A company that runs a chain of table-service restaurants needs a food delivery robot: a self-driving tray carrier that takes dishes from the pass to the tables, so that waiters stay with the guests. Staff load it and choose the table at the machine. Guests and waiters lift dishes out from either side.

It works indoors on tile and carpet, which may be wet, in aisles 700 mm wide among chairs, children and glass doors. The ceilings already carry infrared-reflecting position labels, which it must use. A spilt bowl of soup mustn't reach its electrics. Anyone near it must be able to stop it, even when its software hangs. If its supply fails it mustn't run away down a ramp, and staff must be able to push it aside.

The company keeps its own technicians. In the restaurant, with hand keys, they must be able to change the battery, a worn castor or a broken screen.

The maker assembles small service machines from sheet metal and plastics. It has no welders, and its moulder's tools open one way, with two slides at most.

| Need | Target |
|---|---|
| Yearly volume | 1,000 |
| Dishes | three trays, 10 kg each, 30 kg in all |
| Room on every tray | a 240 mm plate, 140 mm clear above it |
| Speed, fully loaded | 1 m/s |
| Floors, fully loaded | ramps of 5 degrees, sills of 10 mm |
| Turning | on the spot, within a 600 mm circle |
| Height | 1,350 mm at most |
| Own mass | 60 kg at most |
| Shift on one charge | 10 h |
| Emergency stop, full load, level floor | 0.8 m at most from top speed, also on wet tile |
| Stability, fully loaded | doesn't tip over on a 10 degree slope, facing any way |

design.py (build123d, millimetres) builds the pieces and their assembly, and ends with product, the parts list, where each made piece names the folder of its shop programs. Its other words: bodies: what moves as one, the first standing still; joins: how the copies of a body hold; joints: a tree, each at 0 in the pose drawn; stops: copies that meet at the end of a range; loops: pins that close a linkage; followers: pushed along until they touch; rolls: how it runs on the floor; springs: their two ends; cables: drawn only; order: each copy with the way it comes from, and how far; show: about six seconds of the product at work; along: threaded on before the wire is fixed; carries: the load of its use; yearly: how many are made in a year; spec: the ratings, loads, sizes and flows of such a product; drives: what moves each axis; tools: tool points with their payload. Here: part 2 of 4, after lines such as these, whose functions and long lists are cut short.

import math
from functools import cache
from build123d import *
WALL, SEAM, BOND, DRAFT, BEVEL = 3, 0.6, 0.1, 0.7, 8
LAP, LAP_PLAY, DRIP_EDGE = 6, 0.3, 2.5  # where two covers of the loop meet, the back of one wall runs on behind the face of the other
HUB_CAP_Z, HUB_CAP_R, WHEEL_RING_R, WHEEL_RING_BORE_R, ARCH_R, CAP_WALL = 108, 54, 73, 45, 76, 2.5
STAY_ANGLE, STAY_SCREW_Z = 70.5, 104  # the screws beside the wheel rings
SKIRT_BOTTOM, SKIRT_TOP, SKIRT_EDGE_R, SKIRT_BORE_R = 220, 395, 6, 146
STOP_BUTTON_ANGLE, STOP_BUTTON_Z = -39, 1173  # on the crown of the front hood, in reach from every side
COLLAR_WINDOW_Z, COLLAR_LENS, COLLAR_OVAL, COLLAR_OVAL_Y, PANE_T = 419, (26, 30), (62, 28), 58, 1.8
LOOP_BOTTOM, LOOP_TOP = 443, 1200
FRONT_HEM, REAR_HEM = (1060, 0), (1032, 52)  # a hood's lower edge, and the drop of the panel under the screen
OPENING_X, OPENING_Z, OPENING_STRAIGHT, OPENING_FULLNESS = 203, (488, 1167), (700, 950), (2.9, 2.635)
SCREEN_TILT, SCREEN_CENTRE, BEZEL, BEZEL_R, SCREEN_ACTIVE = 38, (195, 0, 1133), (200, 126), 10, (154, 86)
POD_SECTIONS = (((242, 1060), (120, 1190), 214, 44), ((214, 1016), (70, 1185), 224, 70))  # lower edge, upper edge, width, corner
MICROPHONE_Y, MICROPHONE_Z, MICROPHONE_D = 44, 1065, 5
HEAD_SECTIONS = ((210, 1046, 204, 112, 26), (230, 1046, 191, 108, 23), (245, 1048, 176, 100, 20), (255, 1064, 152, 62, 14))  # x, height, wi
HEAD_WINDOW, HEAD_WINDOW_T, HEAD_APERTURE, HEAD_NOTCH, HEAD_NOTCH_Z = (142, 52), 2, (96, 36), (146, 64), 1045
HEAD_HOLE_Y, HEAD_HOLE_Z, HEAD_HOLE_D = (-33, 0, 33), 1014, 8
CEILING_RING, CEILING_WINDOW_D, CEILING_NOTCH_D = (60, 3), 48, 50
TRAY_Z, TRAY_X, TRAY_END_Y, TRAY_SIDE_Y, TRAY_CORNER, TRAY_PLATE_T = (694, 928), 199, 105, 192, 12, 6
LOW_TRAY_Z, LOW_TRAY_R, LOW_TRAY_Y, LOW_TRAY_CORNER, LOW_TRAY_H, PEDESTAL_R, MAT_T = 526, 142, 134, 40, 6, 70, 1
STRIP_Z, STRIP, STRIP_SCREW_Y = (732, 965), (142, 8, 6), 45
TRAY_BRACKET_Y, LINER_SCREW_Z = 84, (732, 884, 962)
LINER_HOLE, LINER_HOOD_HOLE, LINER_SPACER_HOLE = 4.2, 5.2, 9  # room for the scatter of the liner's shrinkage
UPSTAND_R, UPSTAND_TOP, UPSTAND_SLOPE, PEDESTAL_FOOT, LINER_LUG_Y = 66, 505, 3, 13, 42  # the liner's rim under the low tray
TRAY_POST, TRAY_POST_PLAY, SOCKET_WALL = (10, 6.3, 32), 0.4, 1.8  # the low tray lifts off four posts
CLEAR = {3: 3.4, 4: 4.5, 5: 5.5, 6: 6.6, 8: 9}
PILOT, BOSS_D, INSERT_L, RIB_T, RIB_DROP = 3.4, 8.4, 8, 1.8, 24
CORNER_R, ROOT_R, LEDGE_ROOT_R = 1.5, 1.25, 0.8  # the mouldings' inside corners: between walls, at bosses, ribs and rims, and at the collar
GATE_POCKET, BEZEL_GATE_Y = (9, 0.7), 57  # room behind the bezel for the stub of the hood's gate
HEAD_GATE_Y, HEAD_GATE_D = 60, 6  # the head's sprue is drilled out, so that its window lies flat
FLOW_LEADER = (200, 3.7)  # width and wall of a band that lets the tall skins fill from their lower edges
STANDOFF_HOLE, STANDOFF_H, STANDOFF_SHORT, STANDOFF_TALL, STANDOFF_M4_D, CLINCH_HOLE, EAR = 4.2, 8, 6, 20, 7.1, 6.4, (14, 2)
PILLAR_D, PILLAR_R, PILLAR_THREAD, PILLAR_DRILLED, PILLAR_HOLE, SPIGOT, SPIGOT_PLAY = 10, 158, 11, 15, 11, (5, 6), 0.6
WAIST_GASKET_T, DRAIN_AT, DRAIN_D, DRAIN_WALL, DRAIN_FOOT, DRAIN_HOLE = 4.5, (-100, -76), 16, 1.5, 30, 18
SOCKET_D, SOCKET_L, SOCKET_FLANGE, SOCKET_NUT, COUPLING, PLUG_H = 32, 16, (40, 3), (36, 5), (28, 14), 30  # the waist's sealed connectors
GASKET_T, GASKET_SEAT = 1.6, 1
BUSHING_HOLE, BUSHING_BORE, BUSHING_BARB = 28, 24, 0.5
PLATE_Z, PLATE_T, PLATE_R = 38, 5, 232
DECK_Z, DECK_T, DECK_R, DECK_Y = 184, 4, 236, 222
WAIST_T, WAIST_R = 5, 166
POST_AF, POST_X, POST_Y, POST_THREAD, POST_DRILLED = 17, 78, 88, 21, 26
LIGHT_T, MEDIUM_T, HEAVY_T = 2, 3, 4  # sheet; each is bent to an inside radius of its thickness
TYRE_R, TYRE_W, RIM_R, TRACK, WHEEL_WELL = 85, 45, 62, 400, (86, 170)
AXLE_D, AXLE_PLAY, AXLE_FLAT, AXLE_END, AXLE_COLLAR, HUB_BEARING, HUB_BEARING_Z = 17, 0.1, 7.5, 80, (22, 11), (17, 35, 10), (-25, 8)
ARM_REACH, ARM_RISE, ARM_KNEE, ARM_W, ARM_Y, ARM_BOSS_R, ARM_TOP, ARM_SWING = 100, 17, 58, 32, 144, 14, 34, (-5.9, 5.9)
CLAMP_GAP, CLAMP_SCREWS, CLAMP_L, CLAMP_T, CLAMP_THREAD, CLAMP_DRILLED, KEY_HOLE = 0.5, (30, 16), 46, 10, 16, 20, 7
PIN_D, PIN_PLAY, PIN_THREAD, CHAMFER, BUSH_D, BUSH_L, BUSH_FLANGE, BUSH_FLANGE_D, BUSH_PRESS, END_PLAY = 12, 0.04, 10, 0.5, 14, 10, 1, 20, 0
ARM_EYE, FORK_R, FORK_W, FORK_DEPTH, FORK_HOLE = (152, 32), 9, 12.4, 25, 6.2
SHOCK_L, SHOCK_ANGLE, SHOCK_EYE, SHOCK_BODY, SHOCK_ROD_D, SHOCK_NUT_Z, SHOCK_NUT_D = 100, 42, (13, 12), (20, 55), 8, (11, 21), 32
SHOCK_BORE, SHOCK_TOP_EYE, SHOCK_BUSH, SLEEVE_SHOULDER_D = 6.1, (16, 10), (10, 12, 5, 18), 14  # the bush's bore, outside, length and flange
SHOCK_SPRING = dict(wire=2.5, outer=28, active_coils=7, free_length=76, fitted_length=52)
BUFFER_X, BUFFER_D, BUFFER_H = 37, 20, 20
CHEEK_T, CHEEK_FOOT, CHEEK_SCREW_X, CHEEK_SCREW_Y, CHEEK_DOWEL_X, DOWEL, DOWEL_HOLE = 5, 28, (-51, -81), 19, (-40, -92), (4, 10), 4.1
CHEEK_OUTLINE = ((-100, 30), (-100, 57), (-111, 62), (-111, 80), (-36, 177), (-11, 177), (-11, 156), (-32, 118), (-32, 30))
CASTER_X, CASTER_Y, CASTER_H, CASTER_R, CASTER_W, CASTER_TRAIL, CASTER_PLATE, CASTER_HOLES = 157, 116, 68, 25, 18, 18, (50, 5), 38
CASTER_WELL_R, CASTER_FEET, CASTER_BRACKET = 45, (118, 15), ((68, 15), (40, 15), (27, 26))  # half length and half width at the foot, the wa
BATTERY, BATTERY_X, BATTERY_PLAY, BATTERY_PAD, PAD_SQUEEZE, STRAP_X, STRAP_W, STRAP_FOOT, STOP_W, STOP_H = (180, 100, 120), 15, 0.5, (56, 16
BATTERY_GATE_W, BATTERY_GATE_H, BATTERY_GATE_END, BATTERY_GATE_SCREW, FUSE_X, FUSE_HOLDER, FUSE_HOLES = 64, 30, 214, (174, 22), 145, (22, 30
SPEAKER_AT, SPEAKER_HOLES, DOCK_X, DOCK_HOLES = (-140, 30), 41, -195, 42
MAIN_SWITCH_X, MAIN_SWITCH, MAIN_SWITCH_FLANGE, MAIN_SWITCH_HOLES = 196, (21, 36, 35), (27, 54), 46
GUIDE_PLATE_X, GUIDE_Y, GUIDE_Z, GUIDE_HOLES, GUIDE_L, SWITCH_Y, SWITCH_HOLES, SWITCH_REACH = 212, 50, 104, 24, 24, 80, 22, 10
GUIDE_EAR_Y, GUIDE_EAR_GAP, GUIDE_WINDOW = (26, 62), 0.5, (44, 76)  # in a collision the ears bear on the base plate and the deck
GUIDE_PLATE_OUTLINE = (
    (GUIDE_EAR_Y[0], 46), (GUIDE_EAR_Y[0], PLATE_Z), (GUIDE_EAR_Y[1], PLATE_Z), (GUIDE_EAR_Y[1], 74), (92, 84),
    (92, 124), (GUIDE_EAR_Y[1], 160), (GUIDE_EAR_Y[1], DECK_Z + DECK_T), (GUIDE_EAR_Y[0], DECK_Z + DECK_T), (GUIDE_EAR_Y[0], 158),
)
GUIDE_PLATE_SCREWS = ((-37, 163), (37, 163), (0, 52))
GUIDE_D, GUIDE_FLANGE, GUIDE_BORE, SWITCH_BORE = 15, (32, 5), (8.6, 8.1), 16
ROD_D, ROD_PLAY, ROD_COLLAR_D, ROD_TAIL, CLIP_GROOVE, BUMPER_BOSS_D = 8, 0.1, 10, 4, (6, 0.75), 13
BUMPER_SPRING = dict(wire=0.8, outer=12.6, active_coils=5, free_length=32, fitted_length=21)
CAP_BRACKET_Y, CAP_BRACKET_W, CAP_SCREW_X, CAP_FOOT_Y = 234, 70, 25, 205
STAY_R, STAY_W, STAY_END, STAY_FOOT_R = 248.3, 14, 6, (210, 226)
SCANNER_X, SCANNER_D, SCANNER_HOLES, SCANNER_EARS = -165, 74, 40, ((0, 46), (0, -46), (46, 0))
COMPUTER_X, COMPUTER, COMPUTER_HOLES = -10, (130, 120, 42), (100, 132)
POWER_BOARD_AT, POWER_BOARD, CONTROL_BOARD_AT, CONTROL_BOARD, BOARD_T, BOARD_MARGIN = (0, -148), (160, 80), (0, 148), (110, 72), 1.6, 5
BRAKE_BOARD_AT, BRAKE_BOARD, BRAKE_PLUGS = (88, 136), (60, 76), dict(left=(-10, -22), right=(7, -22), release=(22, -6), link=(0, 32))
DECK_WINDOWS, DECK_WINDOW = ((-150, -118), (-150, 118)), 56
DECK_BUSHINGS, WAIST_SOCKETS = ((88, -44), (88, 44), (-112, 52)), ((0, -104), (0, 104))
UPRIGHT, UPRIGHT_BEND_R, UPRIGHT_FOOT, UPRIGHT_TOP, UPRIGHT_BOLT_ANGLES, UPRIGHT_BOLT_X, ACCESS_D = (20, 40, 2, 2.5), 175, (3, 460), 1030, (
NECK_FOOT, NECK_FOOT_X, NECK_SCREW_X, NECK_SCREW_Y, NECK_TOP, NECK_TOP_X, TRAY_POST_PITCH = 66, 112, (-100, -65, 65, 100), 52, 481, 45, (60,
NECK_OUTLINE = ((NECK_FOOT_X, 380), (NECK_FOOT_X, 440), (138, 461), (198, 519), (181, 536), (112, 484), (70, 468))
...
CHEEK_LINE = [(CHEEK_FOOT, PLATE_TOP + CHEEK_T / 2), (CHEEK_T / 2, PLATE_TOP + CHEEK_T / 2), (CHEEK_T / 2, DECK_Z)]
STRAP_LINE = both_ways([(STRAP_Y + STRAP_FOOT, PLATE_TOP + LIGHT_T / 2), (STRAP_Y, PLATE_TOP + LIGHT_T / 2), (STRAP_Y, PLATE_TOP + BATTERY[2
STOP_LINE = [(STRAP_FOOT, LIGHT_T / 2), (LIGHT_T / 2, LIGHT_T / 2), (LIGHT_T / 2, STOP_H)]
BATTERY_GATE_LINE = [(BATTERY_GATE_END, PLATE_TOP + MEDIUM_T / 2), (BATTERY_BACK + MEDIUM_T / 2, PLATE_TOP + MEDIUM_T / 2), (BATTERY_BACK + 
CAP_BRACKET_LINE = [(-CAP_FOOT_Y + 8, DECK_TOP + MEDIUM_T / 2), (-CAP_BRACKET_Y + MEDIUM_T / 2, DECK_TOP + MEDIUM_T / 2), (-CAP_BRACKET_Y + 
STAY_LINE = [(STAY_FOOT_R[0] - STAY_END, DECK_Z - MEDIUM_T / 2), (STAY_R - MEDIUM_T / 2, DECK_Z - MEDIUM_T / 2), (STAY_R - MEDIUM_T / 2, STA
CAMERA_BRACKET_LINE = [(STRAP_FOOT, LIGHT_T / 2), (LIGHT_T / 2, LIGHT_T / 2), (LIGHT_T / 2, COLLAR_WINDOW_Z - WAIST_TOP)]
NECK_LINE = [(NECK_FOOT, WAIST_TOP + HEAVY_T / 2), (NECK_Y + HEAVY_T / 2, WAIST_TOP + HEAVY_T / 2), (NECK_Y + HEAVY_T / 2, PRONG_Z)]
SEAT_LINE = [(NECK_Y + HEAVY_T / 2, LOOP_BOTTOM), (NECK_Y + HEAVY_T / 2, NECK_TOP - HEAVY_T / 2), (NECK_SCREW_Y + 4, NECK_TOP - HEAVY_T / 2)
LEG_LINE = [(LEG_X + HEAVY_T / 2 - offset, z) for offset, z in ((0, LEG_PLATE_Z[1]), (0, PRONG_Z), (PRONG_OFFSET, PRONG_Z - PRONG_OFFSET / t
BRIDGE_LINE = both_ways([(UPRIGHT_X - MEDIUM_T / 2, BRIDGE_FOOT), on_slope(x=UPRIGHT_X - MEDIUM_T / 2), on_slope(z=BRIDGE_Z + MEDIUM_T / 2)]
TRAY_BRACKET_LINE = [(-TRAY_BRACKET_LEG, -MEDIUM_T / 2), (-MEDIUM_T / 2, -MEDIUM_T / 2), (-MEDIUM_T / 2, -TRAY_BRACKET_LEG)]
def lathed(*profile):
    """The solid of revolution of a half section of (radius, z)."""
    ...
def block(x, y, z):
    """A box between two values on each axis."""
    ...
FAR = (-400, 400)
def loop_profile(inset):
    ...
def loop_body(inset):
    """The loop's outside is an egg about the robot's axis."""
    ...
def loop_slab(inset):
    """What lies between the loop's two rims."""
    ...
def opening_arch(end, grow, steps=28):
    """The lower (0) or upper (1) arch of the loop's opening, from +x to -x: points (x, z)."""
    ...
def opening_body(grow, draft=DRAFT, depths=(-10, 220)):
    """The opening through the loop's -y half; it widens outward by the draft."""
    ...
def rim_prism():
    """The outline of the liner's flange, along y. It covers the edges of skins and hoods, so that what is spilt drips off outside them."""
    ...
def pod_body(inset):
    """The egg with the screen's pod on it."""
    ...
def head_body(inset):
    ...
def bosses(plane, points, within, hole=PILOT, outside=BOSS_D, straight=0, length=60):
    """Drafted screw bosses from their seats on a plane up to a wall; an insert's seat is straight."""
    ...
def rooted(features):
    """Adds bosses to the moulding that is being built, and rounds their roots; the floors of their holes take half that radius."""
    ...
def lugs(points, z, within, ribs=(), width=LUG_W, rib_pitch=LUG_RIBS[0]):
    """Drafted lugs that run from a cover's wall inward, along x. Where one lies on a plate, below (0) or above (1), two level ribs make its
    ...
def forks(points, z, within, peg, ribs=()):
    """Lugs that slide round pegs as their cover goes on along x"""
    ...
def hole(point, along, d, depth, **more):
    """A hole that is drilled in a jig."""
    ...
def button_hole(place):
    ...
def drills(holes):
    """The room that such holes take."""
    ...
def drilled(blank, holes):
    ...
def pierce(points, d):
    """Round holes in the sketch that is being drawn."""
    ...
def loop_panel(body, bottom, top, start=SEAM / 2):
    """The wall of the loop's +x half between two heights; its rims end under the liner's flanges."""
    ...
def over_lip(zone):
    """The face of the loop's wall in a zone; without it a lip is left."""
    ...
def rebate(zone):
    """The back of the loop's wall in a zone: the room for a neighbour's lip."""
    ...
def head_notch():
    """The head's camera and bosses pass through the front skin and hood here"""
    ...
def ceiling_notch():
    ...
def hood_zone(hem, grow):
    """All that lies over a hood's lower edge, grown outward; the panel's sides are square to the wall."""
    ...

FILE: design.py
def skin(hem):
    """Its forks slide round the pillars' spigots, so that the loop lifts off with its skins on. Its lip stands behind the hood's lower edge."""
    seam, (width, wall) = hood_zone(hem, SEAM / 2), FLOW_LEADER
    with BuildPart() as panel:
        add(loop_panel(loop_body, LOOP_BOTTOM, hem[0] + 2 * LAP))
        add((loop_body(WALL / 2) - loop_body(wall)) & (block((0, FAR[1]), (-width / 2, width / 2), (LOOP_BOTTOM, LOOP_TOP)) - seam))
        for cut in (hood_zone(hem, SEAM / 2 - LAP), over_lip(seam), head_notch()):
            add(cut, mode=Mode.SUBTRACT)
        add(bosses(Plane.YZ.offset(UPRIGHT_X), SKIN_BOSSES, loop_body(WALL - 1), 5, 10, INSERT_L))
        add(forks(WAIST_LUGS, LOOP_BOTTOM, loop_body(WALL - 1), SPIGOT[0]))
    return panel.part


def make_front_skin():
    return skin(FRONT_HEM)


def make_rear_skin():
    return skin(REAR_HEM)


def from_screen(shape):
    """The hoods are modelled about the screen's centre, with z square to the screen."""
    return shape.moved(SCREEN.location.inverse())


LINER_CORNER = max((SCREEN.to_local_coords(Vector(x, 0, z)) for x, z in opening_arch(1, HOOD_SCREW_Y * tan(DRAFT), 720)), key=lambda p: p.Z)
HOOD_SCREWS = [(s * HOOD_SCREW_Y, LINER_CORNER.Y) for s in SIDES]  # where the liner lies square to them
CROWN = (BRIDGE_Z, LOOP_TOP + 10)


def hem_rebate(hem):
    return rebate(hood_zone(hem, LAP) - hood_zone(hem, -SEAM / 2 - LAP))


def crown_rebate():
    return rebate(block((-LAP, SEAM / 2 + LAP), FAR, CROWN))


def hood(body, hem, start=SEAM / 2):
    """It stands on two bosses in a line, so that its laps and the ceiling camera's ring set its angle, and not the bridge's bend.

    The seam between the two hoods runs across the top
    """
    with BuildPart() as shell:
        add(loop_panel(body, hem[0] - hem[1] - LAP, CROWN[1], start))
        add(hood_zone(hem, -SEAM / 2), mode=Mode.INTERSECT)
        add([ceiling_notch(), hem_rebate(hem)], mode=Mode.SUBTRACT)
        rooted(bosses(SCREEN.offset(-BRIDGE_DEPTH), HOOD_SCREWS, body(WALL / 2), 5, 10, INSERT_L))
    return shell.part


@cache
def front_hood_blank():
    """Its lip runs on under the rear hood."""
    past_seam, half = (-2 * LAP, SEAM / 2), CEILING_NOTCH_D / 2 + 1
    with BuildPart() as shell:
        add(from_screen(hood(loop_body, FRONT_HEM, SEAM / 2 - LAP)))
        add([from_screen(cut) for cut in (head_notch(), over_lip(block(past_seam, FAR, CROWN)), block(past_seam, (-half, half), CROWN))], mode=Mode.SUBTRACT)
    return shell.part


def on_egg(angle, z, sink):
    """A place on the loop's outside near a height, square to it."""
    (r0, z0), (r1, z1) = min(zip(loop_profile(0), loop_profile(WALL)), key=lambda pair: abs(pair[0][1] - z))
    return Rot(0, 0, angle) * at((r0, 0, z0), (r0 - r1, 0, z0 - z1), RIGHT) * Pos(0, 0, -sink)


STOP_BUTTON_SEAT = on_egg(STOP_BUTTON_ANGLE, STOP_BUTTON_Z, BOND)
STOP_BUTTON_HOLES = [button_hole(SCREEN.location.inverse() * STOP_BUTTON_SEAT)]


def make_front_hood():
    return drilled(front_hood_blank(), STOP_BUTTON_HOLES)


@cache
def rear_hood_blank():
    with BuildPart() as shell:
        add(from_screen(hood(pod_body, REAR_HEM)))
        add(from_screen(crown_rebate()), mode=Mode.SUBTRACT)
        with BuildSketch():
            RectangleRounded(DISPLAY[0] + 2, DISPLAY[1] + 2, 2)
        extrude(amount=-3 * WALL, mode=Mode.SUBTRACT)
    return shell.part


MICROPHONE_HOLES = [hole(SCREEN.to_local_coords(Vector(POD_SECTIONS[0][0][0], s * MICROPHONE_Y, MICROPHONE_Z)), (0, sin(SCREEN_TILT), -cos(SCREEN_TILT)), MICROPHONE_D, 10) for s in SIDES]


def make_rear_hood():
    return drilled(rear_hood_blank(), MICROPHONE_HOLES)


def make_bezel():
    d, depth = GATE_POCKET
    with BuildPart() as bezel:
        with BuildSketch():
            RectangleRounded(*BEZEL, BEZEL_R)
            RectangleRounded(SCREEN_ACTIVE[0] + 4, SCREEN_ACTIVE[1] + 4, 3, mode=Mode.SUBTRACT)
        extrude(amount=WALL - BOND)
        chamfer(bezel.edges().group_by(Axis.Z)[-1], 1.5)
        with BuildSketch():  # seat of the gasket
            RectangleRounded(DISPLAY[0] + 1, DISPLAY[1] + 1, 2)
        extrude(amount=GASKET_SEAT, mode=Mode.SUBTRACT)
        with GridLocations(0, 2 * BEZEL_GATE_Y, 1, 2):
            Cone(d / 2, d / 2 - depth, depth, align=ON_FLOOR, mode=Mode.SUBTRACT)
    return bezel.part


def make_screen_gasket():
    """The bezel squeezes it by 31% onto the touchscreen"""
    with BuildPart() as gasket:
        with BuildSketch():
            RectangleRounded(*DISPLAY[:2], 2)
            RectangleRounded(SCREEN_ACTIVE[0] + 5, SCREEN_ACTIVE[1] + 5, 3, mode=Mode.SUBTRACT)
        extrude(amount=GASKET_T)
    return gasket.part


HEAD_FACE = Plane((HEAD_SECTIONS[-1][0], 0, HEAD_SECTIONS[-1][1]), RIGHT, BACK)
HEAD_GATE_HOLES = [hole(HEAD_FACE.from_local_coords((HEAD_GATE_Y, 0)), AHEAD, HEAD_GATE_D, WALL + 3)]


@cache
def sensor_head_blank():
    with BuildPart() as head:
        add(head_body(0))
        add([head_body(WALL), loop_body(-BOND)], mode=Mode.SUBTRACT)
        with BuildSketch(Plane.YZ.offset(UPRIGHT_X)):
            with Locations((0, HEAD_CAMERA_Z + 2)):
                RectangleRounded(*HEAD_APERTURE, 6)
            with Locations(*[(y, HEAD_HOLE_Z) for y in HEAD_HOLE_Y]):
                Circle(HEAD_HOLE_D / 2)
        extrude(amount=100, mode=Mode.SUBTRACT)
        add(bosses(Plane.YZ.offset(UPRIGHT_X), HEAD_SCREWS, head_body(WALL / 2), 5, 10, INSERT_L))
    return head.part


def make_sensor_head():
    return drilled(sensor_head_blank(), HEAD_GATE_HOLES)


def make_head_window():
    with BuildPart() as window:
        with BuildSketch():
            RectangleRounded(*HEAD_WINDOW, 12)
        extrude(amount=HEAD_WINDOW_T)
    return window.part


# ================================================================ liner and trays
def sensor_slots(behind=2):
    """Room for the three dish sensors, open toward the liner's seam."""
    half, mouth = STRIP[0] / 2 + 0.5, STRIP[1] / 2 + 0.3
    with BuildPart() as slots:
        with BuildSketch(*[plane.offset(behind) for plane in STRIP_PLANES]):
            Polygon((-half, -mouth), (5, -mouth - half * tan(DRAFT)), (5, mouth + half * tan(DRAFT)), (-half, mouth), align=None)
        extrude(amount=-16 - behind)
    return slots.part


def upstand(inset):
    """The rim round the hole in the liner's floor; the low tray's pedestal lies over it like a cap."""
    with BuildPart() as body:
        with Locations((0, 0, NECK_TOP)):
            Cylinder(UPSTAND_R - inset, LOW_TRAY_RISE, rotation=(0, 0, 90), align=ON_FLOOR)
        split(bisect_by=Plane((0, 0, UPSTAND_TOP), z_dir=(0, -sin(UPSTAND_SLOPE), cos(UPSTAND_SLOPE))), keep=Keep.BOTTOM)
    return body.part


@cache
def liner_hollow(depth):
    """What lies before the liner's wall, and so deep in it. The upstand's root is round."""
    with BuildPart() as hollow:
        add(opening_body(depth))
        add(upstand(depth), mode=Mode.SUBTRACT)
        if depth < LIP:
            fillet(hollow.edges(Select.NEW).sort_by(SortBy.LENGTH)[-1], CORNER_R + depth)
    return hollow.part


def behind_liner():
    """What lies behind the liner's wall and its flange; the corner between them is round."""
    with BuildPart() as room:
        add(loop_slab(WALL))
        add(liner_hollow(WALL), mode=Mode.SUBTRACT)
        fillet(room.edges(Select.NEW), CORNER_R)
    return room.part


LINER_EDGE, LAP_CHANGE_Z = (LAP - SEAM) / 2, [z - TRAY_H / 2 for z in TRAY_Z]  # the trays' ends hide where the lap changes hands


def lap_zones(end):
    """Along the liner's seam: below and above the two trays at one end of the loop, and between them at the other."""
    levels = LOOP_BOTTOM, *LAP_CHANGE_Z, LOOP_TOP + LAP
    return [block(sorted((-s * SEAM / 2, s * FAR[1])), (LINER_EDGE - LAP, LAP), (low - SEAM / 2, high + SEAM / 2)) for s, low, high in zip((end, -end, end), levels, levels[1:])]


@cache
def liner_blank(end):
    """The -y half. In the lap zones of one end its face laps over the other half, and in the others its back laps under."""
    backs = [zone - liner_hollow(LIP) for zone in lap_zones(end)]
    faces = [zone & mirror(liner_hollow(WALL - LIP), Plane.XZ) for zone in lap_zones(-end)]
    lug = lugs([(LINER_LUG_Y, 0)], LINER_LUG_Z, upstand(WALL - 1), [0])[0]
    with BuildPart() as liner:
        add(rim_prism())
        add(loop_slab(0), mode=Mode.INTERSECT)
        add(loop_body(-DRIP_EDGE), mode=Mode.INTERSECT)
        add(liner_hollow(0), mode=Mode.SUBTRACT)
        add(behind_liner(), mode=Mode.SUBTRACT)
        split(bisect_by=Plane.XZ.offset(-LINER_EDGE))  # two halves with a seam, as each leaves its mould sideways
        for cut in (*backs, *faces, sensor_slots()):
            add(cut, mode=Mode.SUBTRACT)
        add(lug, rotation=(0, 0, -90))
    return liner.part


LINER_FLARE = TRAY_BRACKET_Y * tan(DRAFT)
LINER_SCREWS = [end * at((OPENING_X + LINER_FLARE, s * TRAY_BRACKET_Y, z), AHEAD, RIGHT) for s in SIDES for end in ENDS for z in LINER_SCREW_Z]
HOOD_SCREW_SEATS = [end * at(SCREEN.from_local_coords((*point, LINER_CORNER.Z)), -SCREEN.z_dir, RIGHT) for end in ENDS for point in HOOD_SCREWS]


def liner_holes(side):
    """The hoods' screws pass through it, and a key reaches the sensor head's through it"""
    holes = [hole(place.position, -Plane(place).z_dir, d, WALL + 3) for d, places in ((LINER_HOLE, LINER_SCREWS), (LINER_HOOD_HOLE, HOOD_SCREW_SEATS)) for place in places]
    holes += [hole((s * (OPENING_X + LINER_FLARE), y, z), (s, 0, 0), LINER_SPACER_HOLE, WALL + 5) for s in SIDES for y, z in TRAY_BOLTS]
    holes += [hole((2 * WALL - OPENING_X, y, z), AHEAD, LINER_SPACER_HOLE, 4 * WALL) for y, z in HEAD_SCREWS]
    holes += [hole((x, y, LINER_LUG_Z + WALL), DOWN, LINER_HOOD_HOLE, WALL + 3) for x, y in LINER_LUGS]
    return [h for h in holes if h["at"][1] * side > 0]


def make_left_liner():
    return drilled(liner_blank(-1), liner_holes(-1))


def make_right_liner():
    """Turned half round it is the left one, but for the ends that the sensors' slots and the hole for the head's key are at."""
    return drilled(mirror(liner_blank(1), Plane.XZ), liner_holes(1))


def tray_outline(inset):
    with BuildSketch() as outline:
        with BuildLine():
            for s in SIDES:
                ThreePointArc((s * TRAY_X, s * TRAY_END_Y), (0, s * TRAY_SIDE_Y), (-s * TRAY_X, s * TRAY_END_Y))
                Line((-s * TRAY_X, s * TRAY_END_Y), (-s * TRAY_X, -s * TRAY_END_Y))
        make_face()
        fillet(outline.vertices(), TRAY_CORNER)
        if inset:
            offset(amount=-inset, mode=Mode.REPLACE)
    return outline.sketch


def make_tray():
    """Its rim stands on z = 0; the stiffening plate is bonded into it."""
    with BuildPart() as tray:
        extrude(tray_outline(0), amount=TRAY_H, taper=2)
        fillet(tray.edges().group_by(Axis.Z)[-1], WALL)
        extrude(tray_outline(WALL), amount=TRAY_PLATE_T + BOND, taper=2, mode=Mode.SUBTRACT)
    return tray.part


def low_tray_outline(inset):
    with BuildSketch() as outline:
        Circle(LOW_TRAY_R - inset)
        Rectangle(2 * LOW_TRAY_R + 2, 2 * (LOW_TRAY_Y - inset), mode=Mode.INTERSECT)
        fillet([v for v in outline.vertices() if abs(v.Y) > 1], LOW_TRAY_CORNER - inset)
    return outline.sketch


LOW_TRAY_RISE = LOW_TRAY_Z - MAT_T - BOND - NECK_TOP


def make_low_tray():
    """It stands on four sockets inside its pedestal, and lifts off its posts by hand for cleaning."""
    under = LOW_TRAY_RISE - WALL
    bore, flare = (TRAY_POST[0] + TRAY_POST_PLAY) / 2, under * tan(DRAFT)
    with BuildPart() as tray:
        extrude(Plane.XY.offset(LOW_TRAY_RISE - LOW_TRAY_H) * low_tray_outline(0), amount=LOW_TRAY_H, taper=2)
        fillet(tray.edges().group_by(Axis.Z)[-1], 2)
        extrude(Plane.XY.offset(LOW_TRAY_RISE - LOW_TRAY_H) * low_tray_outline(WALL), amount=LOW_TRAY_H - WALL, taper=2, mode=Mode.SUBTRACT)
        with BuildSketch(Plane.XY.offset(under)):
            Circle(PEDESTAL_R)
            Circle(PEDESTAL_R - 2.6, mode=Mode.SUBTRACT)
        extrude(amount=PEDESTAL_FOOT - under, taper=DRAFT)
        for angle in range(15, 360, 30):  # ribs
            for drop, reach in ((0, 60), (RIB_DROP, 6)):
                with BuildSketch(Plane.XY.rotated((0, 0, angle)).offset(under - drop)):
                    with Locations((PEDESTAL_R - 1.5 + reach / 2, 0)):
                        Rectangle(reach, RIB_T - 2 * drop * tan(DRAFT))
            loft()
        rib_sides = [edge for edge in tray.edges() if abs(edge.length - RIB_DROP) < BOND]
        with Locations(*TRAY_POSTS):  # sockets
            Cone(bore + flare + SOCKET_WALL, bore + 2 * flare + SOCKET_WALL, under, align=ON_FLOOR)
            Cone(bore + flare, bore, under, align=ON_FLOOR, mode=Mode.SUBTRACT)
        fillet([*tray.edges().filter_by_position(Axis.Z, under - BOND, under + BOND), *rib_sides], ROOT_R)
    return tray.part


def make_tray_mat():
    with BuildPart() as mat:
        extrude(low_tray_outline(WALL), amount=MAT_T)
    return mat.part


# ================================================================ sheet metal; a hole at a thread's diameter is tapped
def bent(line, t, length, plane=Plane.XZ):
    """Sheet of thickness t along a middle line, with bends of inside radius t."""
    points = [Vector(*p) for p in line]
    ways = [(b - a).normalized() for a, b in zip(points, points[1:])]
    normals = [Vector(-w.Y, w.X) for w in ways]
    mitres = [normals[0], *[(a + b) / (1 + a.dot(b)) for a, b in zip(normals, normals[1:])], normals[-1]]
    left, right = ([p + m * (s * t / 2) for p, m in zip(points, mitres)] for s in (1, -1))
    with BuildPart() as sheet:
        with BuildSketch(plane) as section:
            Polygon(*right, *reversed(left), align=None)
            for k in range(1, len(points) - 1):
                inner, outer = (left[k], right[k]) if ways[k - 1].cross(ways[k]).Z > 0 else (right[k], left[k])
                fillet(section.vertices().sort_by_distance(inner)[0], t)
                fillet(section.vertices().sort_by_distance(outer)[0], 2 * t)
        extrude(amount=length / 2, both=True)
    return sheet.part


def bores(plane, points, d, reach=6):
    """Holes through what lies within reach of a plane, in the part that is being built."""
    add([Solid.make_cylinder(d / 2, 2 * reach, Plane(plane.from_local_coords((*p, -reach)), plane.x_dir, plane.z_dir)) for p in points], mode=Mode.SUBTRACT)


def rounded_outline(plane, points, radius):
    """A prism through a plane, to trim a bent sheet to its outline."""
    with BuildPart() as prism:
        with BuildSketch(plane) as outline:
            Polygon(*points, align=None)
            fillet(outline.vertices(), radius)
        extrude(amount=FAR[1], both=True)
    return prism.part


def ear_notches():
    """Room for the guide plate's ears, in the sketch that is being drawn."""
    with Locations(*[(HEAVY_T + GUIDE_EAR_GAP - GUIDE_PLATE_X, s * sum(GUIDE_EAR_Y) / 2) for s in SIDES]):
        RectangleRounded(40, GUIDE_EAR_Y[1] - GUIDE_EAR_Y[0] + 4, 1.5, align=(Align.MAX, Align.CENTER), mode=Mode.SUBTRACT)


DOWEL_HOLES = [hole((x, y, 0), UP, DOWEL[0] - 0.2, PLATE_T + 3, ream=DOWEL[0]) for x, y in CHEEK_DOWELS + ALL_LOW_LUGS]

def make_base_plate():
    grille = [(x + u, y + v) for x, y in SPEAKERS for u, v in [(0, 0), *[polar(13, a) for a in range(0, 360, 60)]]]
    with BuildPart() as plate:
        with BuildSketch() as outline:
            Circle(PLATE_R)
            with Locations(*[place * Pos(0, -CASTER_WELL_R) for place in CASTER_PLACES]):
                SlotCenterToCenter(2 * CASTER_WELL_R, 2 * CASTER_WELL_R, rotation=90, mode=Mode.SUBTRACT)
            with Locations(*[(0, s * (WHEEL_WELL[1] + 50)) for s in SIDES]):
                RectangleRounded(2 * WHEEL_WELL[0], 100, 6, mode=Mode.SUBTRACT)
            ear_notches()
            fillet([v for v in outline.vertices() if math.hypot(v.X, v.Y) > PLATE_R - 0.1 and abs(v.Y) > 1], 3)
            with Locations((MAIN_SWITCH_X, 0)):
                RectangleRounded(MAIN_SWITCH_FLANGE[0] + 2, MAIN_SWITCH_FLANGE[1] + 2, 3, mode=Mode.SUBTRACT)
            pierce(POSTS, CLEAR[8])
            pierce([(x, s * (y - CHEEK_SCREW_Y)) for x in CHEEK_SCREW_X for y in CHEEK_Y for s in SIDES], CLEAR[5])
            pierce(CHEEK_DOWELS + ALL_LOW_LUGS, DOWEL[0])
            pierce([DRAIN_AT], DRAIN_HOLE)
            pierce(STRAP_SCREWS + FUSE_SCREWS, CLEAR[5])
            pierce([p for s in SIDES for p in grid(*CLAMP_SCREWS, 0, s * ARM_Y)], KEY_HOLE)  # a key reaches the axle clamps
            pierce(grille, 7)
            pierce([(DOCK_X, 0)], 11)
            pierce([(BUFFER_X, s * ARM_Y) for s in SIDES], 6)
            pierce(CASTER_FOOT_HOLES + BATTERY_GATE_SCREWS, 5)
            pierce(plan(STOP_PLACE * Pos(p) for p in STOP_SCREWS), 4)
            pierce(SPEAKER_SCREWS + DOCK_SCREWS, 3)
        extrude(amount=PLATE_T)
    return plate.part


def make_deck():
    with BuildPart() as deck:
        with BuildSketch():
            Circle(DECK_R)
            Rectangle(2 * DECK_R + 2, 2 * DECK_Y, mode=Mode.INTERSECT)
            with Locations((COMPUTER_X, 0)):
                RectangleRounded(COMPUTER[0] - 30, COMPUTER[1] - 24, 10, mode=Mode.SUBTRACT)
            ear_notches()
            pierce(DECK_WINDOWS, DECK_WINDOW)
            pierce([DRAIN_AT], DRAIN_HOLE)
            pierce(DECK_BUSHINGS, BUSHING_HOLE)
            pierce(POSTS, CLEAR[8])
            pierce([(SCANNER_X, 0)], SCANNER_D + 2)
            pierce([*SCANNER_PLATE_SCREWS, *STAY_FEET], CLEAR[4])
            pierce(BOARD_SCREWS, STANDOFF_HOLE)
            pierce(ALL_TOP_LUGS, STANDOFF_M4_D)
            pierce([*DECK_M4, *grid(2 * CAP_SCREW_X, 2 * CAP_FOOT_Y)], 4)
            pierce([*IMU_SCREWS, *RESISTOR_SCREWS], 3)
        extrude(amount=DECK_T)
    return deck.part


def make_waist_plate():
    """With its gasket and the skirt's top it is a pan over the electrics, as wide as the collar: its screws and sockets are sealed, and the drain is its only way out."""
    with BuildPart() as plate:
        with BuildSketch():
            Circle(WAIST_R)
            pierce(WAIST_SOCKETS, SOCKET_D + 0.4)
            pierce([DRAIN_AT], DRAIN_D + 0.3)
            pierce(POSTS, CLEAR[8])
            pierce([(x, s * NECK_SCREW_Y) for x in NECK_SCREW_X for s in SIDES], 5)
            pierce(PILLARS, CLEAR[4])
            pierce(SKIRT_SCREWS, STANDOFF_M4_D)
            pierce(CAMERA_BRACKET_SCREWS, 4)
        extrude(amount=WAIST_T)
    return plate.part


def make_waist_gasket():
    """The skirt squeezes it by a third onto the waist plate's rim; it closes round each pillar and standoff"""
    with BuildPart() as gasket:
        with BuildSketch():
            Circle(WAIST_R)
            Circle(SKIRT_BORE_R, mode=Mode.SUBTRACT)
            pierce(PILLARS, PILLAR_D)
            pierce(SKIRT_SCREWS, STANDOFF_M4_D)
        extrude(amount=WAIST_GASKET_T)
    return gasket.part


def make_scanner_plate():
    """It hangs under the deck, which puts the beam in the middle of the gap under the skirt."""
    with BuildPart() as plate:
        with BuildSketch():
            Circle(SCANNER_HOLES - 2)
            for x, y in SCANNER_EARS:
                SlotCenterPoint((x * 0.75, y * 0.75), (x, y), 14)
            pierce(SCANNER_EARS, 4)
            pierce(grid(SCANNER_HOLES, SCANNER_HOLES), CLEAR[3])
        extrude(amount=HEAVY_T)
    return plate.part


def make_guide_plate():
    with BuildPart() as plate:
        with BuildSketch() as outline:
            Polygon(*both_ways(GUIDE_PLATE_OUTLINE), align=None)
            fillet(outline.vertices(), 3)
            with Locations((0, GUIDE_Z)):
                RectangleRounded(*GUIDE_WINDOW, 8, mode=Mode.SUBTRACT)
            pierce(GUIDE_PLATE_SCREWS, CLEAR[4])
            pierce([(s * GUIDE_Y, GUIDE_Z) for s in SIDES], GUIDE_BORE[0] + 0.1)
            pierce([(s * SWITCH_Y, GUIDE_Z) for s in SIDES], 9.5)
            pierce([*GUIDE_SCREWS, *SWITCH_SCREWS], 3)
        extrude(amount=HEAVY_T)
    return plate.part


def make_axle_clamp():
    with BuildPart() as clamp:
        with BuildSketch():
            RectangleRounded(CLAMP_L + 2, ARM_W + 1, 4)
            pierce(grid(*CLAMP_SCREWS), CLEAR[6])
        extrude(amount=CLAMP_T)
    return clamp.part


def make_tray_plate():
    with BuildPart() as plate:
        with BuildSketch():
            add(tray_outline(WALL + 0.6))
            with GridLocations(108, 112, 3, 3):  # lightening holes
                Circle(36, mode=Mode.SUBTRACT)
            pierce(TRAY_SCREWS, 4)
        extrude(amount=TRAY_PLATE_T)
    return plate.part


def make_battery_pad():
    """It lies on the stop angle, and presses the battery against the gate."""
    with BuildPart() as pad:
        with BuildSketch():
            RectangleRounded(*BATTERY_PAD[:2], 3)
        extrude(amount=BATTERY_PAD[2])
    return pad.part


def make_caster_bracket():
    side = both_ways([(2 * CASTER_BRACKET[0][0], CASTER_BRACKET[0][1]), *CASTER_BRACKET[1:]])
    with BuildPart() as bracket:
        add(bent(CASTER_BRACKET_LINE, MEDIUM_T, 2 * CASTER_PLATE[0]))
        add(rounded_outline(Plane.XY, [*side, *[(u, -v) for u, v in reversed(side)]], 3), mode=Mode.INTERSECT)
        bores(Plane.XY.offset(PLATE_TOP), grid(*CASTER_FEET), CLEAR[5])
        bores(Plane.XY.offset(CASTER_H), grid(CASTER_HOLES, CASTER_HOLES), CLEAR[5])
    return bracket.part


def make_left_cheek():
    """Two of them carry an arm's pivot and the top of its shock; the foot points inward."""
    with BuildPart() as cheek:
        add(bent(CHEEK_LINE, CHEEK_T, 2 * DECK_R, Plane.YZ))
        add(rounded_outline(Plane.XZ, CHEEK_OUTLINE, 6), mode=Mode.INTERSECT)
        bores(Plane.XZ, [PIVOT, SHOCK_TOP], FORK_HOLE)
        bores(Plane.XY.offset(PLATE_TOP), [(x, CHEEK_SCREW_Y) for x in CHEEK_SCREW_X], 5)
        bores(Plane.XY.offset(PLATE_TOP), [(x, CHEEK_SCREW_Y) for x in CHEEK_DOWEL_X], DOWEL_HOLE)
    return cheek.part


def make_right_cheek():
    with BuildPart() as cheek:
        add(make_left_cheek())
        mirror(about=Plane.XZ, mode=Mode.REPLACE)
    return cheek.part


def make_battery_strap():
    """The battery slides through two of them."""
    with BuildPart() as strap:
        add(bent(STRAP_LINE, LIGHT_T, STRAP_W, Plane.YZ))
        bores(Plane.XY.offset(PLATE_TOP), [(0, s * STRAP_SCREW_Y) for s in SIDES], CLINCH_HOLE)
    return strap.part


def make_stop_angle():
    """It stands at the battery's front end."""
    with BuildPart() as stop:
        add(bent(STOP_LINE, LIGHT_T, STOP_W))
        bores(Plane.XY, STOP_SCREWS, CLEAR[4])
    return stop.part


def make_battery_gate():
    """It shuts the battery's bay behind the rear cover, and carries the fuse and the main switch."""
    with BuildPart() as gate:
        add(bent(BATTERY_GATE_LINE, MEDIUM_T, BATTERY_GATE_W))
        with BuildSketch(Plane.XY.offset(PLATE_TOP)):
            with Locations((MAIN_SWITCH_X, 0)):
                RectangleRounded(MAIN_SWITCH[0] + 1, MAIN_SWITCH[1] + 1, 1)
        extrude(amount=MEDIUM_T, mode=Mode.SUBTRACT)
        bores(Plane.XY.offset(PLATE_TOP), BATTERY_GATE_SCREWS, CLEAR[5])
        bores(Plane.XY.offset(PLATE_TOP), MAIN_SWITCH_SCREWS + FUSE_SCREWS, 3)
    return gate.part


def make_cap_bracket():
    with BuildPart() as bracket:
        add(bent(CAP_BRACKET_LINE, MEDIUM_T, CAP_BRACKET_W, Plane.YZ))
        bores(Plane.XY.offset(DECK_TOP), [(s * CAP_SCREW_X, -CAP_FOOT_Y) for s in SIDES], CLEAR[4])
        bores(Plane.XZ.offset(CAP_BRACKET_Y), [(s * CAP_SCREW_X, HUB_CAP_Z) for s in SIDES], CLEAR[4])
    return bracket.part


def make_cover_stay():
    """It hangs under the deck, and holds a cover's end beside the wheel ring."""
    with BuildPart() as stay:
        add(bent(STAY_LINE, MEDIUM_T, STAY_W))
        bores(Plane.XY.offset(DECK_Z), [(r, 0) for r in STAY_FOOT_R], 4)
        bores(Plane.YZ.offset(STAY_R), [(0, STAY_SCREW_Z)], 4)
    return stay.part


CAMERA_SCREWS = [(s * CAMERA_HOLES / 2, -CAMERA_SCREW_DROP) for s in SIDES]


def make_camera_bracket():
    """Its foot stands between the neck's cheeks."""
    narrow, wide, eye = NECK_Y - 3, CAMERA_HOLES / 2 + 7, COLLAR_WINDOW_Z - WAIST_TOP
    with BuildPart() as bracket:
        add(bent(CAMERA_BRACKET_LINE, LIGHT_T, 2 * wide))
        add([block(FAR, sorted((s * narrow, s * wide)), (0, 10)) for s in SIDES], mode=Mode.SUBTRACT)
        bores(Plane.XY, [(x + WAIST_CAMERA_X, y) for x, y in CAMERA_BRACKET_SCREWS], CLEAR[4])
        bores(Plane((0, 0, eye), RIGHT, BACK), CAMERA_SCREWS, CLEAR[3])
    return bracket.part


NECK_DOWEL_HOLES = [hole((x, NECK_Y, z), RIGHT, DOWEL[0] - 0.2, HEAVY_T + 3, ream=DOWEL[0]) for x, z in both_ways(UPRIGHT_DOWELS)]


def make_neck_cheek():
    """Two of them grip the uprights' bends as gussets, and carry the low tray; the dowels of one set both uprights."""
    with BuildPart() as cheek:
        add(bent(NECK_LINE, HEAVY_T, 2 * DECK_R, Plane.YZ))
        add(rounded_outline(Plane.XZ, both_ways(NECK_OUTLINE), 3), mode=Mode.INTERSECT)
        add(bent(SEAT_LINE, HEAVY_T, 2 * NECK_TOP_X, Plane.YZ))
        bores(Plane.XZ.offset(-NECK_Y), both_ways(UPRIGHT_BOLTS), CLEAR[6])
        bores(Plane.XY.offset(WAIST_TOP), [(x, NECK_SCREW_Y) for x in NECK_SCREW_X], CLEAR[5])
        bores(Plane.XZ.offset(-NECK_Y), both_ways(UPRIGHT_DOWELS), DOWEL[0])
        bores(Plane.XY.offset(NECK_TOP), TRAY_POSTS[1::2], 6)
        bores(Plane.XY.offset(NECK_TOP), LINER_LUGS[1:], STANDOFF_M4_D)
    return cheek.part


LEG_COUNTERSINKS = [hole((LEG_X, y, z), BACK, CLEAR[4], HEAVY_T + 2, countersink=9) for y, z in SKIN_BOSSES]


def make_leg_plate():
    """It carries the trays' brackets, the liner, the skin and the dish sensors; its cranked prongs hold the lowest sensor level."""
    face, half, low, high = Plane.YZ.offset(LEG_X), LEG_PLATE_W / 2, *LEG_PLATE_Z
    outer, inner = STRIP_SCREW_Y + PRONG_W / 2, STRIP_SCREW_Y - PRONG_W / 2
    outline = [(inner, low - 12), (inner, LOOP_BOTTOM), (outer, LOOP_BOTTOM), (outer, low - 20), (half, low), (half, high - 1)]
    with BuildPart() as plate:
        add(bent(LEG_LINE, HEAVY_T, LEG_PLATE_W + 2))
        add(rounded_outline(Plane.YZ, both_ways(outline), 4), mode=Mode.INTERSECT)
        with BuildSketch(face):
            for z, tall in LEG_WINDOWS:
                with Locations((-half / 2 - 2, z), (half / 2 + 2, z)):
                    RectangleRounded(half / 2 + 3, tall, 8)
        extrude(amount=HEAVY_T, mode=Mode.SUBTRACT)
        bores(face, [*TRAY_BOLTS, *[(0, z) for z in LEG_SCREW_Z]], 4)
        bores(face, [(STRIP_LEAD_Y, z) for z in STRIP_Z], STRIP_LEAD_HOLE)
        bores(face, [(s * TRAY_BRACKET_Y, z) for z in LINER_SCREW_Z for s in SIDES], 3)
        for plane in STRIP_PLANES:
            bores(plane, [(s * STRIP_SCREW_Y, 0) for s in SIDES], CLEAR[3])
        add(drills(LEG_COUNTERSINKS), mode=Mode.SUBTRACT)
    return plate.part


def make_bridge():
    """It ties the uprights' tops, and carries the hoods; the screen and two cameras are screwed to it from outside. Both ends are alike."""
    leg, ear = Plane.YZ.offset(UPRIGHT_X), BRIDGE_EAR[1] / 2
    trims = [block(sorted((s * width / 2, s * DECK_R)), span, (-150, 30)) for width, span in ((BRIDGE_W, (-150, -ear)), (BRIDGE_TOP_W, (ear, 180))) for s in SIDES]
    with BuildPart() as bridge:
        add(bent(BRIDGE_LINE, MEDIUM_T, BRIDGE_EAR[0]))
        bores(Plane.XY.offset(BRIDGE_Z), grid(CEILING_HOLES, CEILING_HOLES), STANDOFF_HOLE)
        for end in ENDS:
            slope, upright = Plane(end * BRIDGE_SLOPE.location), Plane(end * leg.location)
            add([trim.moved(slope.location) for trim in trims], mode=Mode.SUBTRACT)
            bores(slope, HOOD_SCREWS, HOOD_SPACER[0])
            bores(slope, grid(*INTERFACE_HOLES) + grid(*DISPLAY_HOLES), STANDOFF_HOLE)
            bores(upright, [(0, z) for z in BRIDGE_SCREW_Z], CLINCH_HOLE)
            bores(upright, HEAD_SCREWS, CLEAR[4])
            bores(upright, [(y, HEAD_CAMERA_Z + z) for y, z in HEAD_CAMERA_EARS], STANDOFF_HOLE)
    return bridge.part


def make_tray_bracket():
    with BuildPart() as bracket:
        add(bent(TRAY_BRACKET_LINE, MEDIUM_T, TRAY_BRACKET_W))
        bores(Plane.XY, [(-TRAY_BRACKET_HOLE, 0)], CLEAR[4])
        bores(Plane.YZ, [(0, -TRAY_BRACKET_HOLE)], TRAY_SPACER_D)
    return bracket.part


# ================================================================ bent, milled, turned and wound pieces
UPRIGHT_HOLES = [hole((x, -NECK_Y, z), RIGHT, d, UPRIGHT[1] + 3) for d, points in ((CLEAR[6], UPRIGHT_BOLTS), (DOWEL_HOLE, UPRIGHT_DOWELS)) for x, z in points]
UPRIGHT_HOLES += [hole((UPRIGHT_X, 0, z), BACK, CLEAR[d], UPRIGHT[2] + 3) for d, heights in ((4, LEG_SCREW_Z), (5, BRIDGE_SCREW_Z)) for z in heights]
UPRIGHT_HOLES += [hole((UPRIGHT_X + UPRIGHT[0], 0, z), AHEAD, ACCESS_D, UPRIGHT[2] + 5) for z in (*LEG_SCREW_Z, *BRIDGE_SCREW_Z)]  # those screws pass the outer wall


def make_upright():
    depth, width, wall, corner = UPRIGHT
    x = UPRIGHT_X + depth / 2
    with BuildPart() as tube:
        with BuildLine(Plane.XZ) as path:
            FilletPolyline(UPRIGHT_FOOT, (x, UPRIGHT_FOOT[1]), (x, UPRIGHT_TOP), radius=UPRIGHT_BEND_R)
        with BuildSketch(Plane((UPRIGHT_FOOT[0], 0, UPRIGHT_FOOT[1]), UP, BACK)):
            RectangleRounded(depth, width, corner)
            RectangleRounded(depth - 2 * wall, width - 2 * wall, corner - wall, mode=Mode.SUBTRACT)
        sweep(path=path.wire())
        add(drills(UPRIGHT_HOLES), mode=Mode.SUBTRACT)
    return tube.part


ARM_L = ARM_EYE[0] + FORK_R


def arm_outline():
    """Side view about the pivot. The motor's axle lies in the groove, and the clamp presses on its flat."""
    top = ARM_EYE[1] + FORK_R
    corners = [((ARM_BOSS_R / 2, -ARM_BOSS_R), 12), ((ARM_KNEE, CLAMP_FACE), 12), ((ARM_L, CLAMP_FACE), 1), ((ARM_L, top), FORK_R), ((ARM_EYE[0] - 6, top), 7), ((ARM_EYE[0] - 14, ARM_TOP), 7), ((ARM_KNEE, ARM_TOP), 40), ((ARM_BOSS_R / 2, ARM_BOSS_R), 12)]
    groove = AXLE_D + AXLE_PLAY
    with BuildSketch() as outline:
        with BuildLine():
            Polyline((0, -ARM_BOSS_R), *[point for point, _ in corners], (0, ARM_BOSS_R))
            ThreePointArc((0, ARM_BOSS_R), (-ARM_BOSS_R, 0), (0, -ARM_BOSS_R))
        make_face()
        for point, radius in corners:
            fillet(outline.vertices().sort_by_distance((*point, 0))[0], radius)
        with Locations((ARM_REACH, ARM_RISE + AXLE_D / 2 - groove)):
            SlotCenterToCenter(groove, groove, rotation=90, mode=Mode.SUBTRACT)
        fillet(outline.vertices().sort_by_distance((ARM_REACH, CLAMP_FACE, 0))[:2], 1)  # lead-in
    return outline.sketch


def make_swing_arm():
    with BuildPart() as arm:
        extrude(Plane.XZ * arm_outline(), amount=ARM_W / 2, both=True)
        bores(Plane.XZ, [(0, 0)], BUSH_D, ARM_W)
        bores(Plane.XZ, [ARM_EYE], FORK_HOLE, ARM_W)
        chamfer([e for e in arm.edges().filter_by(GeomType.CIRCLE) if abs(e.radius - BUSH_D / 2) < 0.01 and e.is_closed], CHAMFER)
        with BuildSketch():
            with Locations((ARM_L, 0)):
                SlotOverall(2 * FORK_DEPTH, FORK_W)
        extrude(amount=2 * ARM_TOP, both=True, mode=Mode.SUBTRACT)
        for point in grid(*CLAMP_SCREWS, ARM_REACH):
            add(tapped(6, 1, CLAMP_THREAD, CLAMP_DRILLED).moved(at((*point, CLAMP_FACE))), mode=Mode.SUBTRACT)
    return arm.part


def tapped(d, pitch, thread, depth):
    """The room of a blind tapped hole from z = 0 upward, with the drill's point."""
    core = (d - pitch) / 2
    return lathed((0, 0), (d / 2, 0), (d / 2, thread), (core, thread), (core, depth), (0, depth + core / tan(59)))


def post(length):
    with BuildPart() as bar:
        with BuildSketch():
            RegularPolygon(POST_AF / 2, 6, major_radius=False)
        extrude(amount=length)
        add([tapped(8, 1.25, POST_THREAD, POST_DRILLED).moved(place) for place in (at((0, 0, 0)), at((0, 0, length), DOWN))], mode=Mode.SUBTRACT)
    return bar.part


def make_lower_post():
    return post(LOWER_POST_L)


def make_upper_post():
    return post(UPPER_POST_L)


def make_pillar():
    """Six of them guide the skirt and hold the collar; the spigots of four locate the skins' lower ends."""
    with BuildPart() as bar:
        Cylinder(PILLAR_D / 2, PILLAR_L, align=ON_FLOOR)
        Cylinder(SPIGOT[0] / 2, PILLAR_L + SPIGOT[1], align=ON_FLOOR)
        chamfer(bar.edges().group_by(Axis.Z)[-1], 2 * CHAMFER)
        add(tapped(4, 0.7, PILLAR_THREAD, PILLAR_DRILLED), mode=Mode.SUBTRACT)
    return bar.part


DRAIN_L = WAIST_TOP - DRAIN_FOOT


def make_drain_pipe():
    """It is bonded flush into the waist plate, and ends under the base plate"""
    return sleeve(DRAIN_D, DRAIN_D - 2 * DRAIN_WALL, DRAIN_L)


def make_pivot_pin():
    """It is clamped between the cheeks, drilled through, and tapped at both ends."""
    with BuildPart() as pin:
        Cylinder((PIN_D - PIN_PLAY) / 2, PIN_L, align=ON_FLOOR)
        chamfer(pin.edges().filter_by(GeomType.CIRCLE), CHAMFER)
        Cylinder(2.5, PIN_L, align=ON_FLOOR, mode=Mode.SUBTRACT)
        with Locations(at((0, 0, 0)), at((0, 0, PIN_L), DOWN)):
            Cylinder(3, PIN_THREAD, align=ON_FLOOR, mode=Mode.SUBTRACT)
    return pin.part


def make_shock_sleeve():
    """The bolt clamps two of them end to end between the cheeks; the shock's eye turns on their journals, with end play between their shoulders."""
    bore, journal, shoulder = FORK_HOLE / 2, (SHOCK_BUSH[0] - PIN_PLAY) / 2, SLEEVE_L - SLEEVE_JOURNAL_L
    with BuildPart() as part:
        with BuildSketch(Plane.XZ):
            Polygon(
                (bore, 0), (SLEEVE_SHOULDER_D / 2, 0), (SLEEVE_SHOULDER_D / 2, shoulder), (journal, shoulder), (journal, SLEEVE_L - CHAMFER), (journal - CHAMFER, SLEEVE_L), (bore, SLEEVE_L),
                align=None,
            )
        revolve(axis=Axis.Z)
    return part.part


ROD_THREAD_L, ROD_RELIEF = INSERT_L - 1, (3.8, 1.5)
ROD_HOLES = [hole((ROD_COLLAR_D / 2, 0, ROD_COLLAR_L / 2), AHEAD, 3, ROD_COLLAR_D + 2)]  # for the pin that tightens it


def make_bumper_rod():
    """Its collar stops the bumper on the way in, and its clip on the way out."""
    r, relief = (ROD_D - ROD_PLAY) / 2, ROD_RELIEF[0] / 2
    with BuildPart() as rod:
        with BuildSketch(Plane.XZ):
            Polygon(
                (0, -ROD_THREAD_L), (2.5 - CHAMFER, -ROD_THREAD_L), (2.5, CHAMFER - ROD_THREAD_L), (2.5, -ROD_RELIEF[1]), (relief, -ROD_RELIEF[1]), (relief, 0), (ROD_COLLAR_D / 2, 0), (ROD_COLLAR_D / 2, ROD_COLLAR_L),
                (r, ROD_COLLAR_L), (r, ROD_GROOVE_Z), (CLIP_GROOVE[0] / 2, ROD_GROOVE_Z), (CLIP_GROOVE[0] / 2, ROD_GROOVE_Z + CLIP_GROOVE[1]), (r, ROD_GROOVE_Z + CLIP_GROOVE[1]),
                (r, ROD_L - CHAMFER), (r - CHAMFER, ROD_L), (0, ROD_L), align=None,
            )
        revolve(axis=Axis.Z)
        add(drills(ROD_HOLES), mode=Mode.SUBTRACT)
    return rod.part


GUIDE_BUSH_HOLES = [hole((0, s * GUIDE_HOLES / 2, 0), UP, CLEAR[3], GUIDE_FLANGE[1] + 2) for s in SIDES]


def make_guide_bush():
    """A plain bearing of acetal. Its bore is wide sideways, so that a hit near an end swings the bumper and doesn't jam it."""
    with BuildPart() as bush:
        Cylinder(GUIDE_FLANGE[0] / 2, GUIDE_FLANGE[1], align=ON_FLOOR)
        Cylinder(GUIDE_D / 2, GUIDE_L, align=ON_FLOOR)
        Box(*GUIDE_BORE, GUIDE_L, align=ON_FLOOR, mode=Mode.SUBTRACT)
        Cone(ROD_D / 2 + CHAMFER, ROD_D / 2 - CHAMFER, 2 * CHAMFER, align=ON_FLOOR, mode=Mode.SUBTRACT)
        add(drills(GUIDE_BUSH_HOLES), mode=Mode.SUBTRACT)
    return bush.part


@cache
def sleeve(outside, bore, length):
    with BuildPart() as tube:
        with BuildSketch():
            Circle(outside / 2)
            Circle(bore / 2, mode=Mode.SUBTRACT)
        extrude(amount=length)
    return tube.part


def coil(spring):
    return sleeve(spring["outer"], spring["outer"] - 2 * spring["wire"], spring["fitted_length"])

def make_shock_spring():
    return coil(SHOCK_SPRING)


def make_bumper_spring():
    return coil(BUMPER_SPRING)


def board(size, holes):
    with BuildPart() as laminate:
        with BuildSketch():
            RectangleRounded(*size, 3)
            pierce(holes, 3.2)
        extrude(amount=BOARD_T)
    return laminate.part


def make_power_board():
    return board(POWER_BOARD, POWER_HOLES)


def make_control_board():
    return board(CONTROL_BOARD, CONTROL_HOLES)


def make_brake_board():
    return board(BRAKE_BOARD, BRAKE_HOLES)


# ================================================================ standard parts
HEADS = {  # standard: thread -> diameter, height and key of the head
    "ISO7380": {3: (5.7, 1.65, 2), 4: (7.6, 2.2, 2.5), 5: (9.5, 2.75, 3), 8: (14, 4.4, 5)},
    "ISO4762": {6: (10, 6, 5)},
    "ISO10642": {4: (9, 2.5, 2.5)},
    "TAPPING": {4.2: (8, 3.5, 3)},
}


@cache
def screw(standard, d, length):
    across, high, key = HEADS[standard][d]
    r, rim, top = d / 2, across / 2, 0 if standard == "ISO10642" else high
    tip = [(0, -length), (0.4, -length), (r, 0.8 * d - length)] if standard == "TAPPING" else [(0, -length), (0.78 * r, -length), (r, 0.11 * d - length)]
    head = {
        "ISO7380": [(r, 0), (rim, 0), (rim, 0.15 * high), (0.85 * rim, 0.55 * high), (0.42 * rim, high)],
        "ISO4762": [(r, 0), (rim, 0), (rim, 0.9 * high), (0.9 * rim, high)],
        "ISO10642": [(r, -high), (rim, 0)],
        "TAPPING": [(r, 0), (rim, 0), (rim, 0.55 * high), (0.65 * rim, high)],
    }[standard]
    with BuildPart() as part:
        add(lathed(*tip, *head, (0, top)))
        with BuildSketch(Plane.XY.offset(top)):
            RegularPolygon(key / 2, 6, major_radius=False)
        extrude(amount=-0.55 * high, mode=Mode.SUBTRACT)
    return part.part


@cache
def nut(d, flats, high, collar=0):
    corner = flats / 2 / cos(30)
    bevel = (corner - flats / 2) * 0.8
    with BuildPart() as part:
        with BuildSketch():
            RegularPolygon(flats / 2, 6, major_radius=False, rotation=30)
        extrude(amount=high)
        add(lathed((0, 0), (flats / 2 - 0.05, 0), (corner + 0.05, bevel), (corner + 0.05, high - bevel), (flats / 2 - 0.05, high), (0, high)), mode=Mode.INTERSECT)
        if collar:
            Cylinder(0.45 * flats, high + collar, align=ON_FLOOR)
        Cylinder(d / 2, high + collar, align=ON_FLOOR, mode=Mode.SUBTRACT)
    return part.part


@cache
def insert(d):
    return lathed((d / 2, -INSERT_L), (d / 2 + 0.5, -INSERT_L), (d / 2 + 0.5, 0), (d / 2, 0))


def make_stud():
    return lathed((0, -40), (3.4, -40), (4, -39.4), (4, 0), (0, 0))


def make_clinch_nut():
    return lathed((2.5, -0.9), (CLINCH_HOLE / 2, -0.9), (CLINCH_HOLE / 2, 0), (4.35, 0), (4.35, 2), (2.5, 2))


def make_preload_nut():
    """A hook spanner turns it between the cheeks."""
    high = SHOCK_NUT_Z[1] - SHOCK_NUT_Z[0]
    with BuildPart() as ring:
        add(sleeve(SHOCK_NUT_D, SHOCK_BODY[0], high))
        with PolarLocations(SHOCK_NUT_D / 2, 4):
            Box(4, 4, high, align=ON_FLOOR, mode=Mode.SUBTRACT)
    return ring.part


def make_cable_clip():
    width, length, high = CABLE_CLIP
    with BuildPart() as clip:
        Box(width, length, high, align=ON_FLOOR)
        with Locations((0, 0, 1.5)):
            Box(width - 3, length, high - 3, align=ON_FLOOR, mode=Mode.SUBTRACT)
            Box(2, length, high, align=ON_FLOOR, mode=Mode.SUBTRACT)
    return clip.part


def make_clip():
    with BuildPart() as clip:
        with BuildSketch():
            Circle(6)
            Circle(CLIP_GROOVE[0] / 2, mode=Mode.SUBTRACT)
            with Locations((5, 0)):
                Rectangle(10, 5.3, mode=Mode.SUBTRACT)
        extrude(amount=0.7)
    return clip.part


def flanged_bush(bore, outside, length, flange):
    r = (outside + BUSH_PRESS) / 2
    return lathed((bore / 2, BUSH_FLANGE - length), (r, BUSH_FLANGE - length), (r, 0), (flange / 2, 0), (flange / 2, BUSH_FLANGE), (bore / 2, BUSH_FLANGE))


def make_dowel():
    r, length = DOWEL[0] / 2, DOWEL[1]
    return lathed((0, 0), (r - 0.2, 0), (r, 0.6), (r, length - 0.6), (r - 0.2, length), (0, length))


def make_buffer():
    return lathed((0, -PLATE_T), (3, -PLATE_T), (3, 0), (BUFFER_D / 2, 0), (BUFFER_D / 2, BUFFER_H), (0, BUFFER_H))


def bushing(panel):
    """It snaps into a plate whose top is z = 0."""
    bore, r = BUSHING_BORE / 2, BUSHING_HOLE / 2 - 0.05
    barb, catch = BUSHING_HOLE / 2 + BUSHING_BARB, -panel - 0.1
    return lathed((r - 1, catch - 5), (r - 0.3, catch - 5), (barb, catch), (r, catch), (r, 0), (r + 2, 0), (r + 2, 1.6), (bore + 1, 1.6), (bore, 0.8), (bore, 0), (r - 1, -1))


# ================================================================ bought units; their sizes are those of such units
STACK_R, STACK_L, TEETH, MAGNETS, AIR_GAP, MAGNET_T, HUB_W = 52, 30, 27, 30, 0.6, 3, 44


def make_hub_stator():
    """The hollow axle, the wound stack and the encoder's board; z points outward and x up. The axle's collar bears on the arm, and its flat ends on both sides of the clamp."""
    collar = ARM_Y + ARM_W / 2 - TRACK / 2
    with BuildPart() as stator:
        with BuildSketch():
            Circle(STACK_R - 16)
            with PolarLocations(STACK_R - 9, TEETH):
                Rectangle(17, 6)
            Circle(STACK_R - 22, mode=Mode.SUBTRACT)
        extrude(amount=STACK_L / 2, both=True)
        Cylinder(STACK_R - 20, 5)
        with Locations((0, 0, -11)):
            Cylinder(26, BOARD_T)
        with Locations((0, 0, -AXLE_END)):
            Cylinder(AXLE_D / 2, AXLE_END + HUB_BEARING_Z[1] + HUB_BEARING[2], align=ON_FLOOR)
            Cylinder(4.5, AXLE_END - 14, align=ON_FLOOR, mode=Mode.SUBTRACT)
        add(sleeve(AXLE_COLLAR[0], AXLE_D - 1, AXLE_COLLAR[1]).moved(Pos(0, 0, collar)))
        add(block((-AXLE_D, -AXLE_FLAT), FAR, (collar - ARM_W - 1, collar + 1)), mode=Mode.SUBTRACT)
    return stator.part
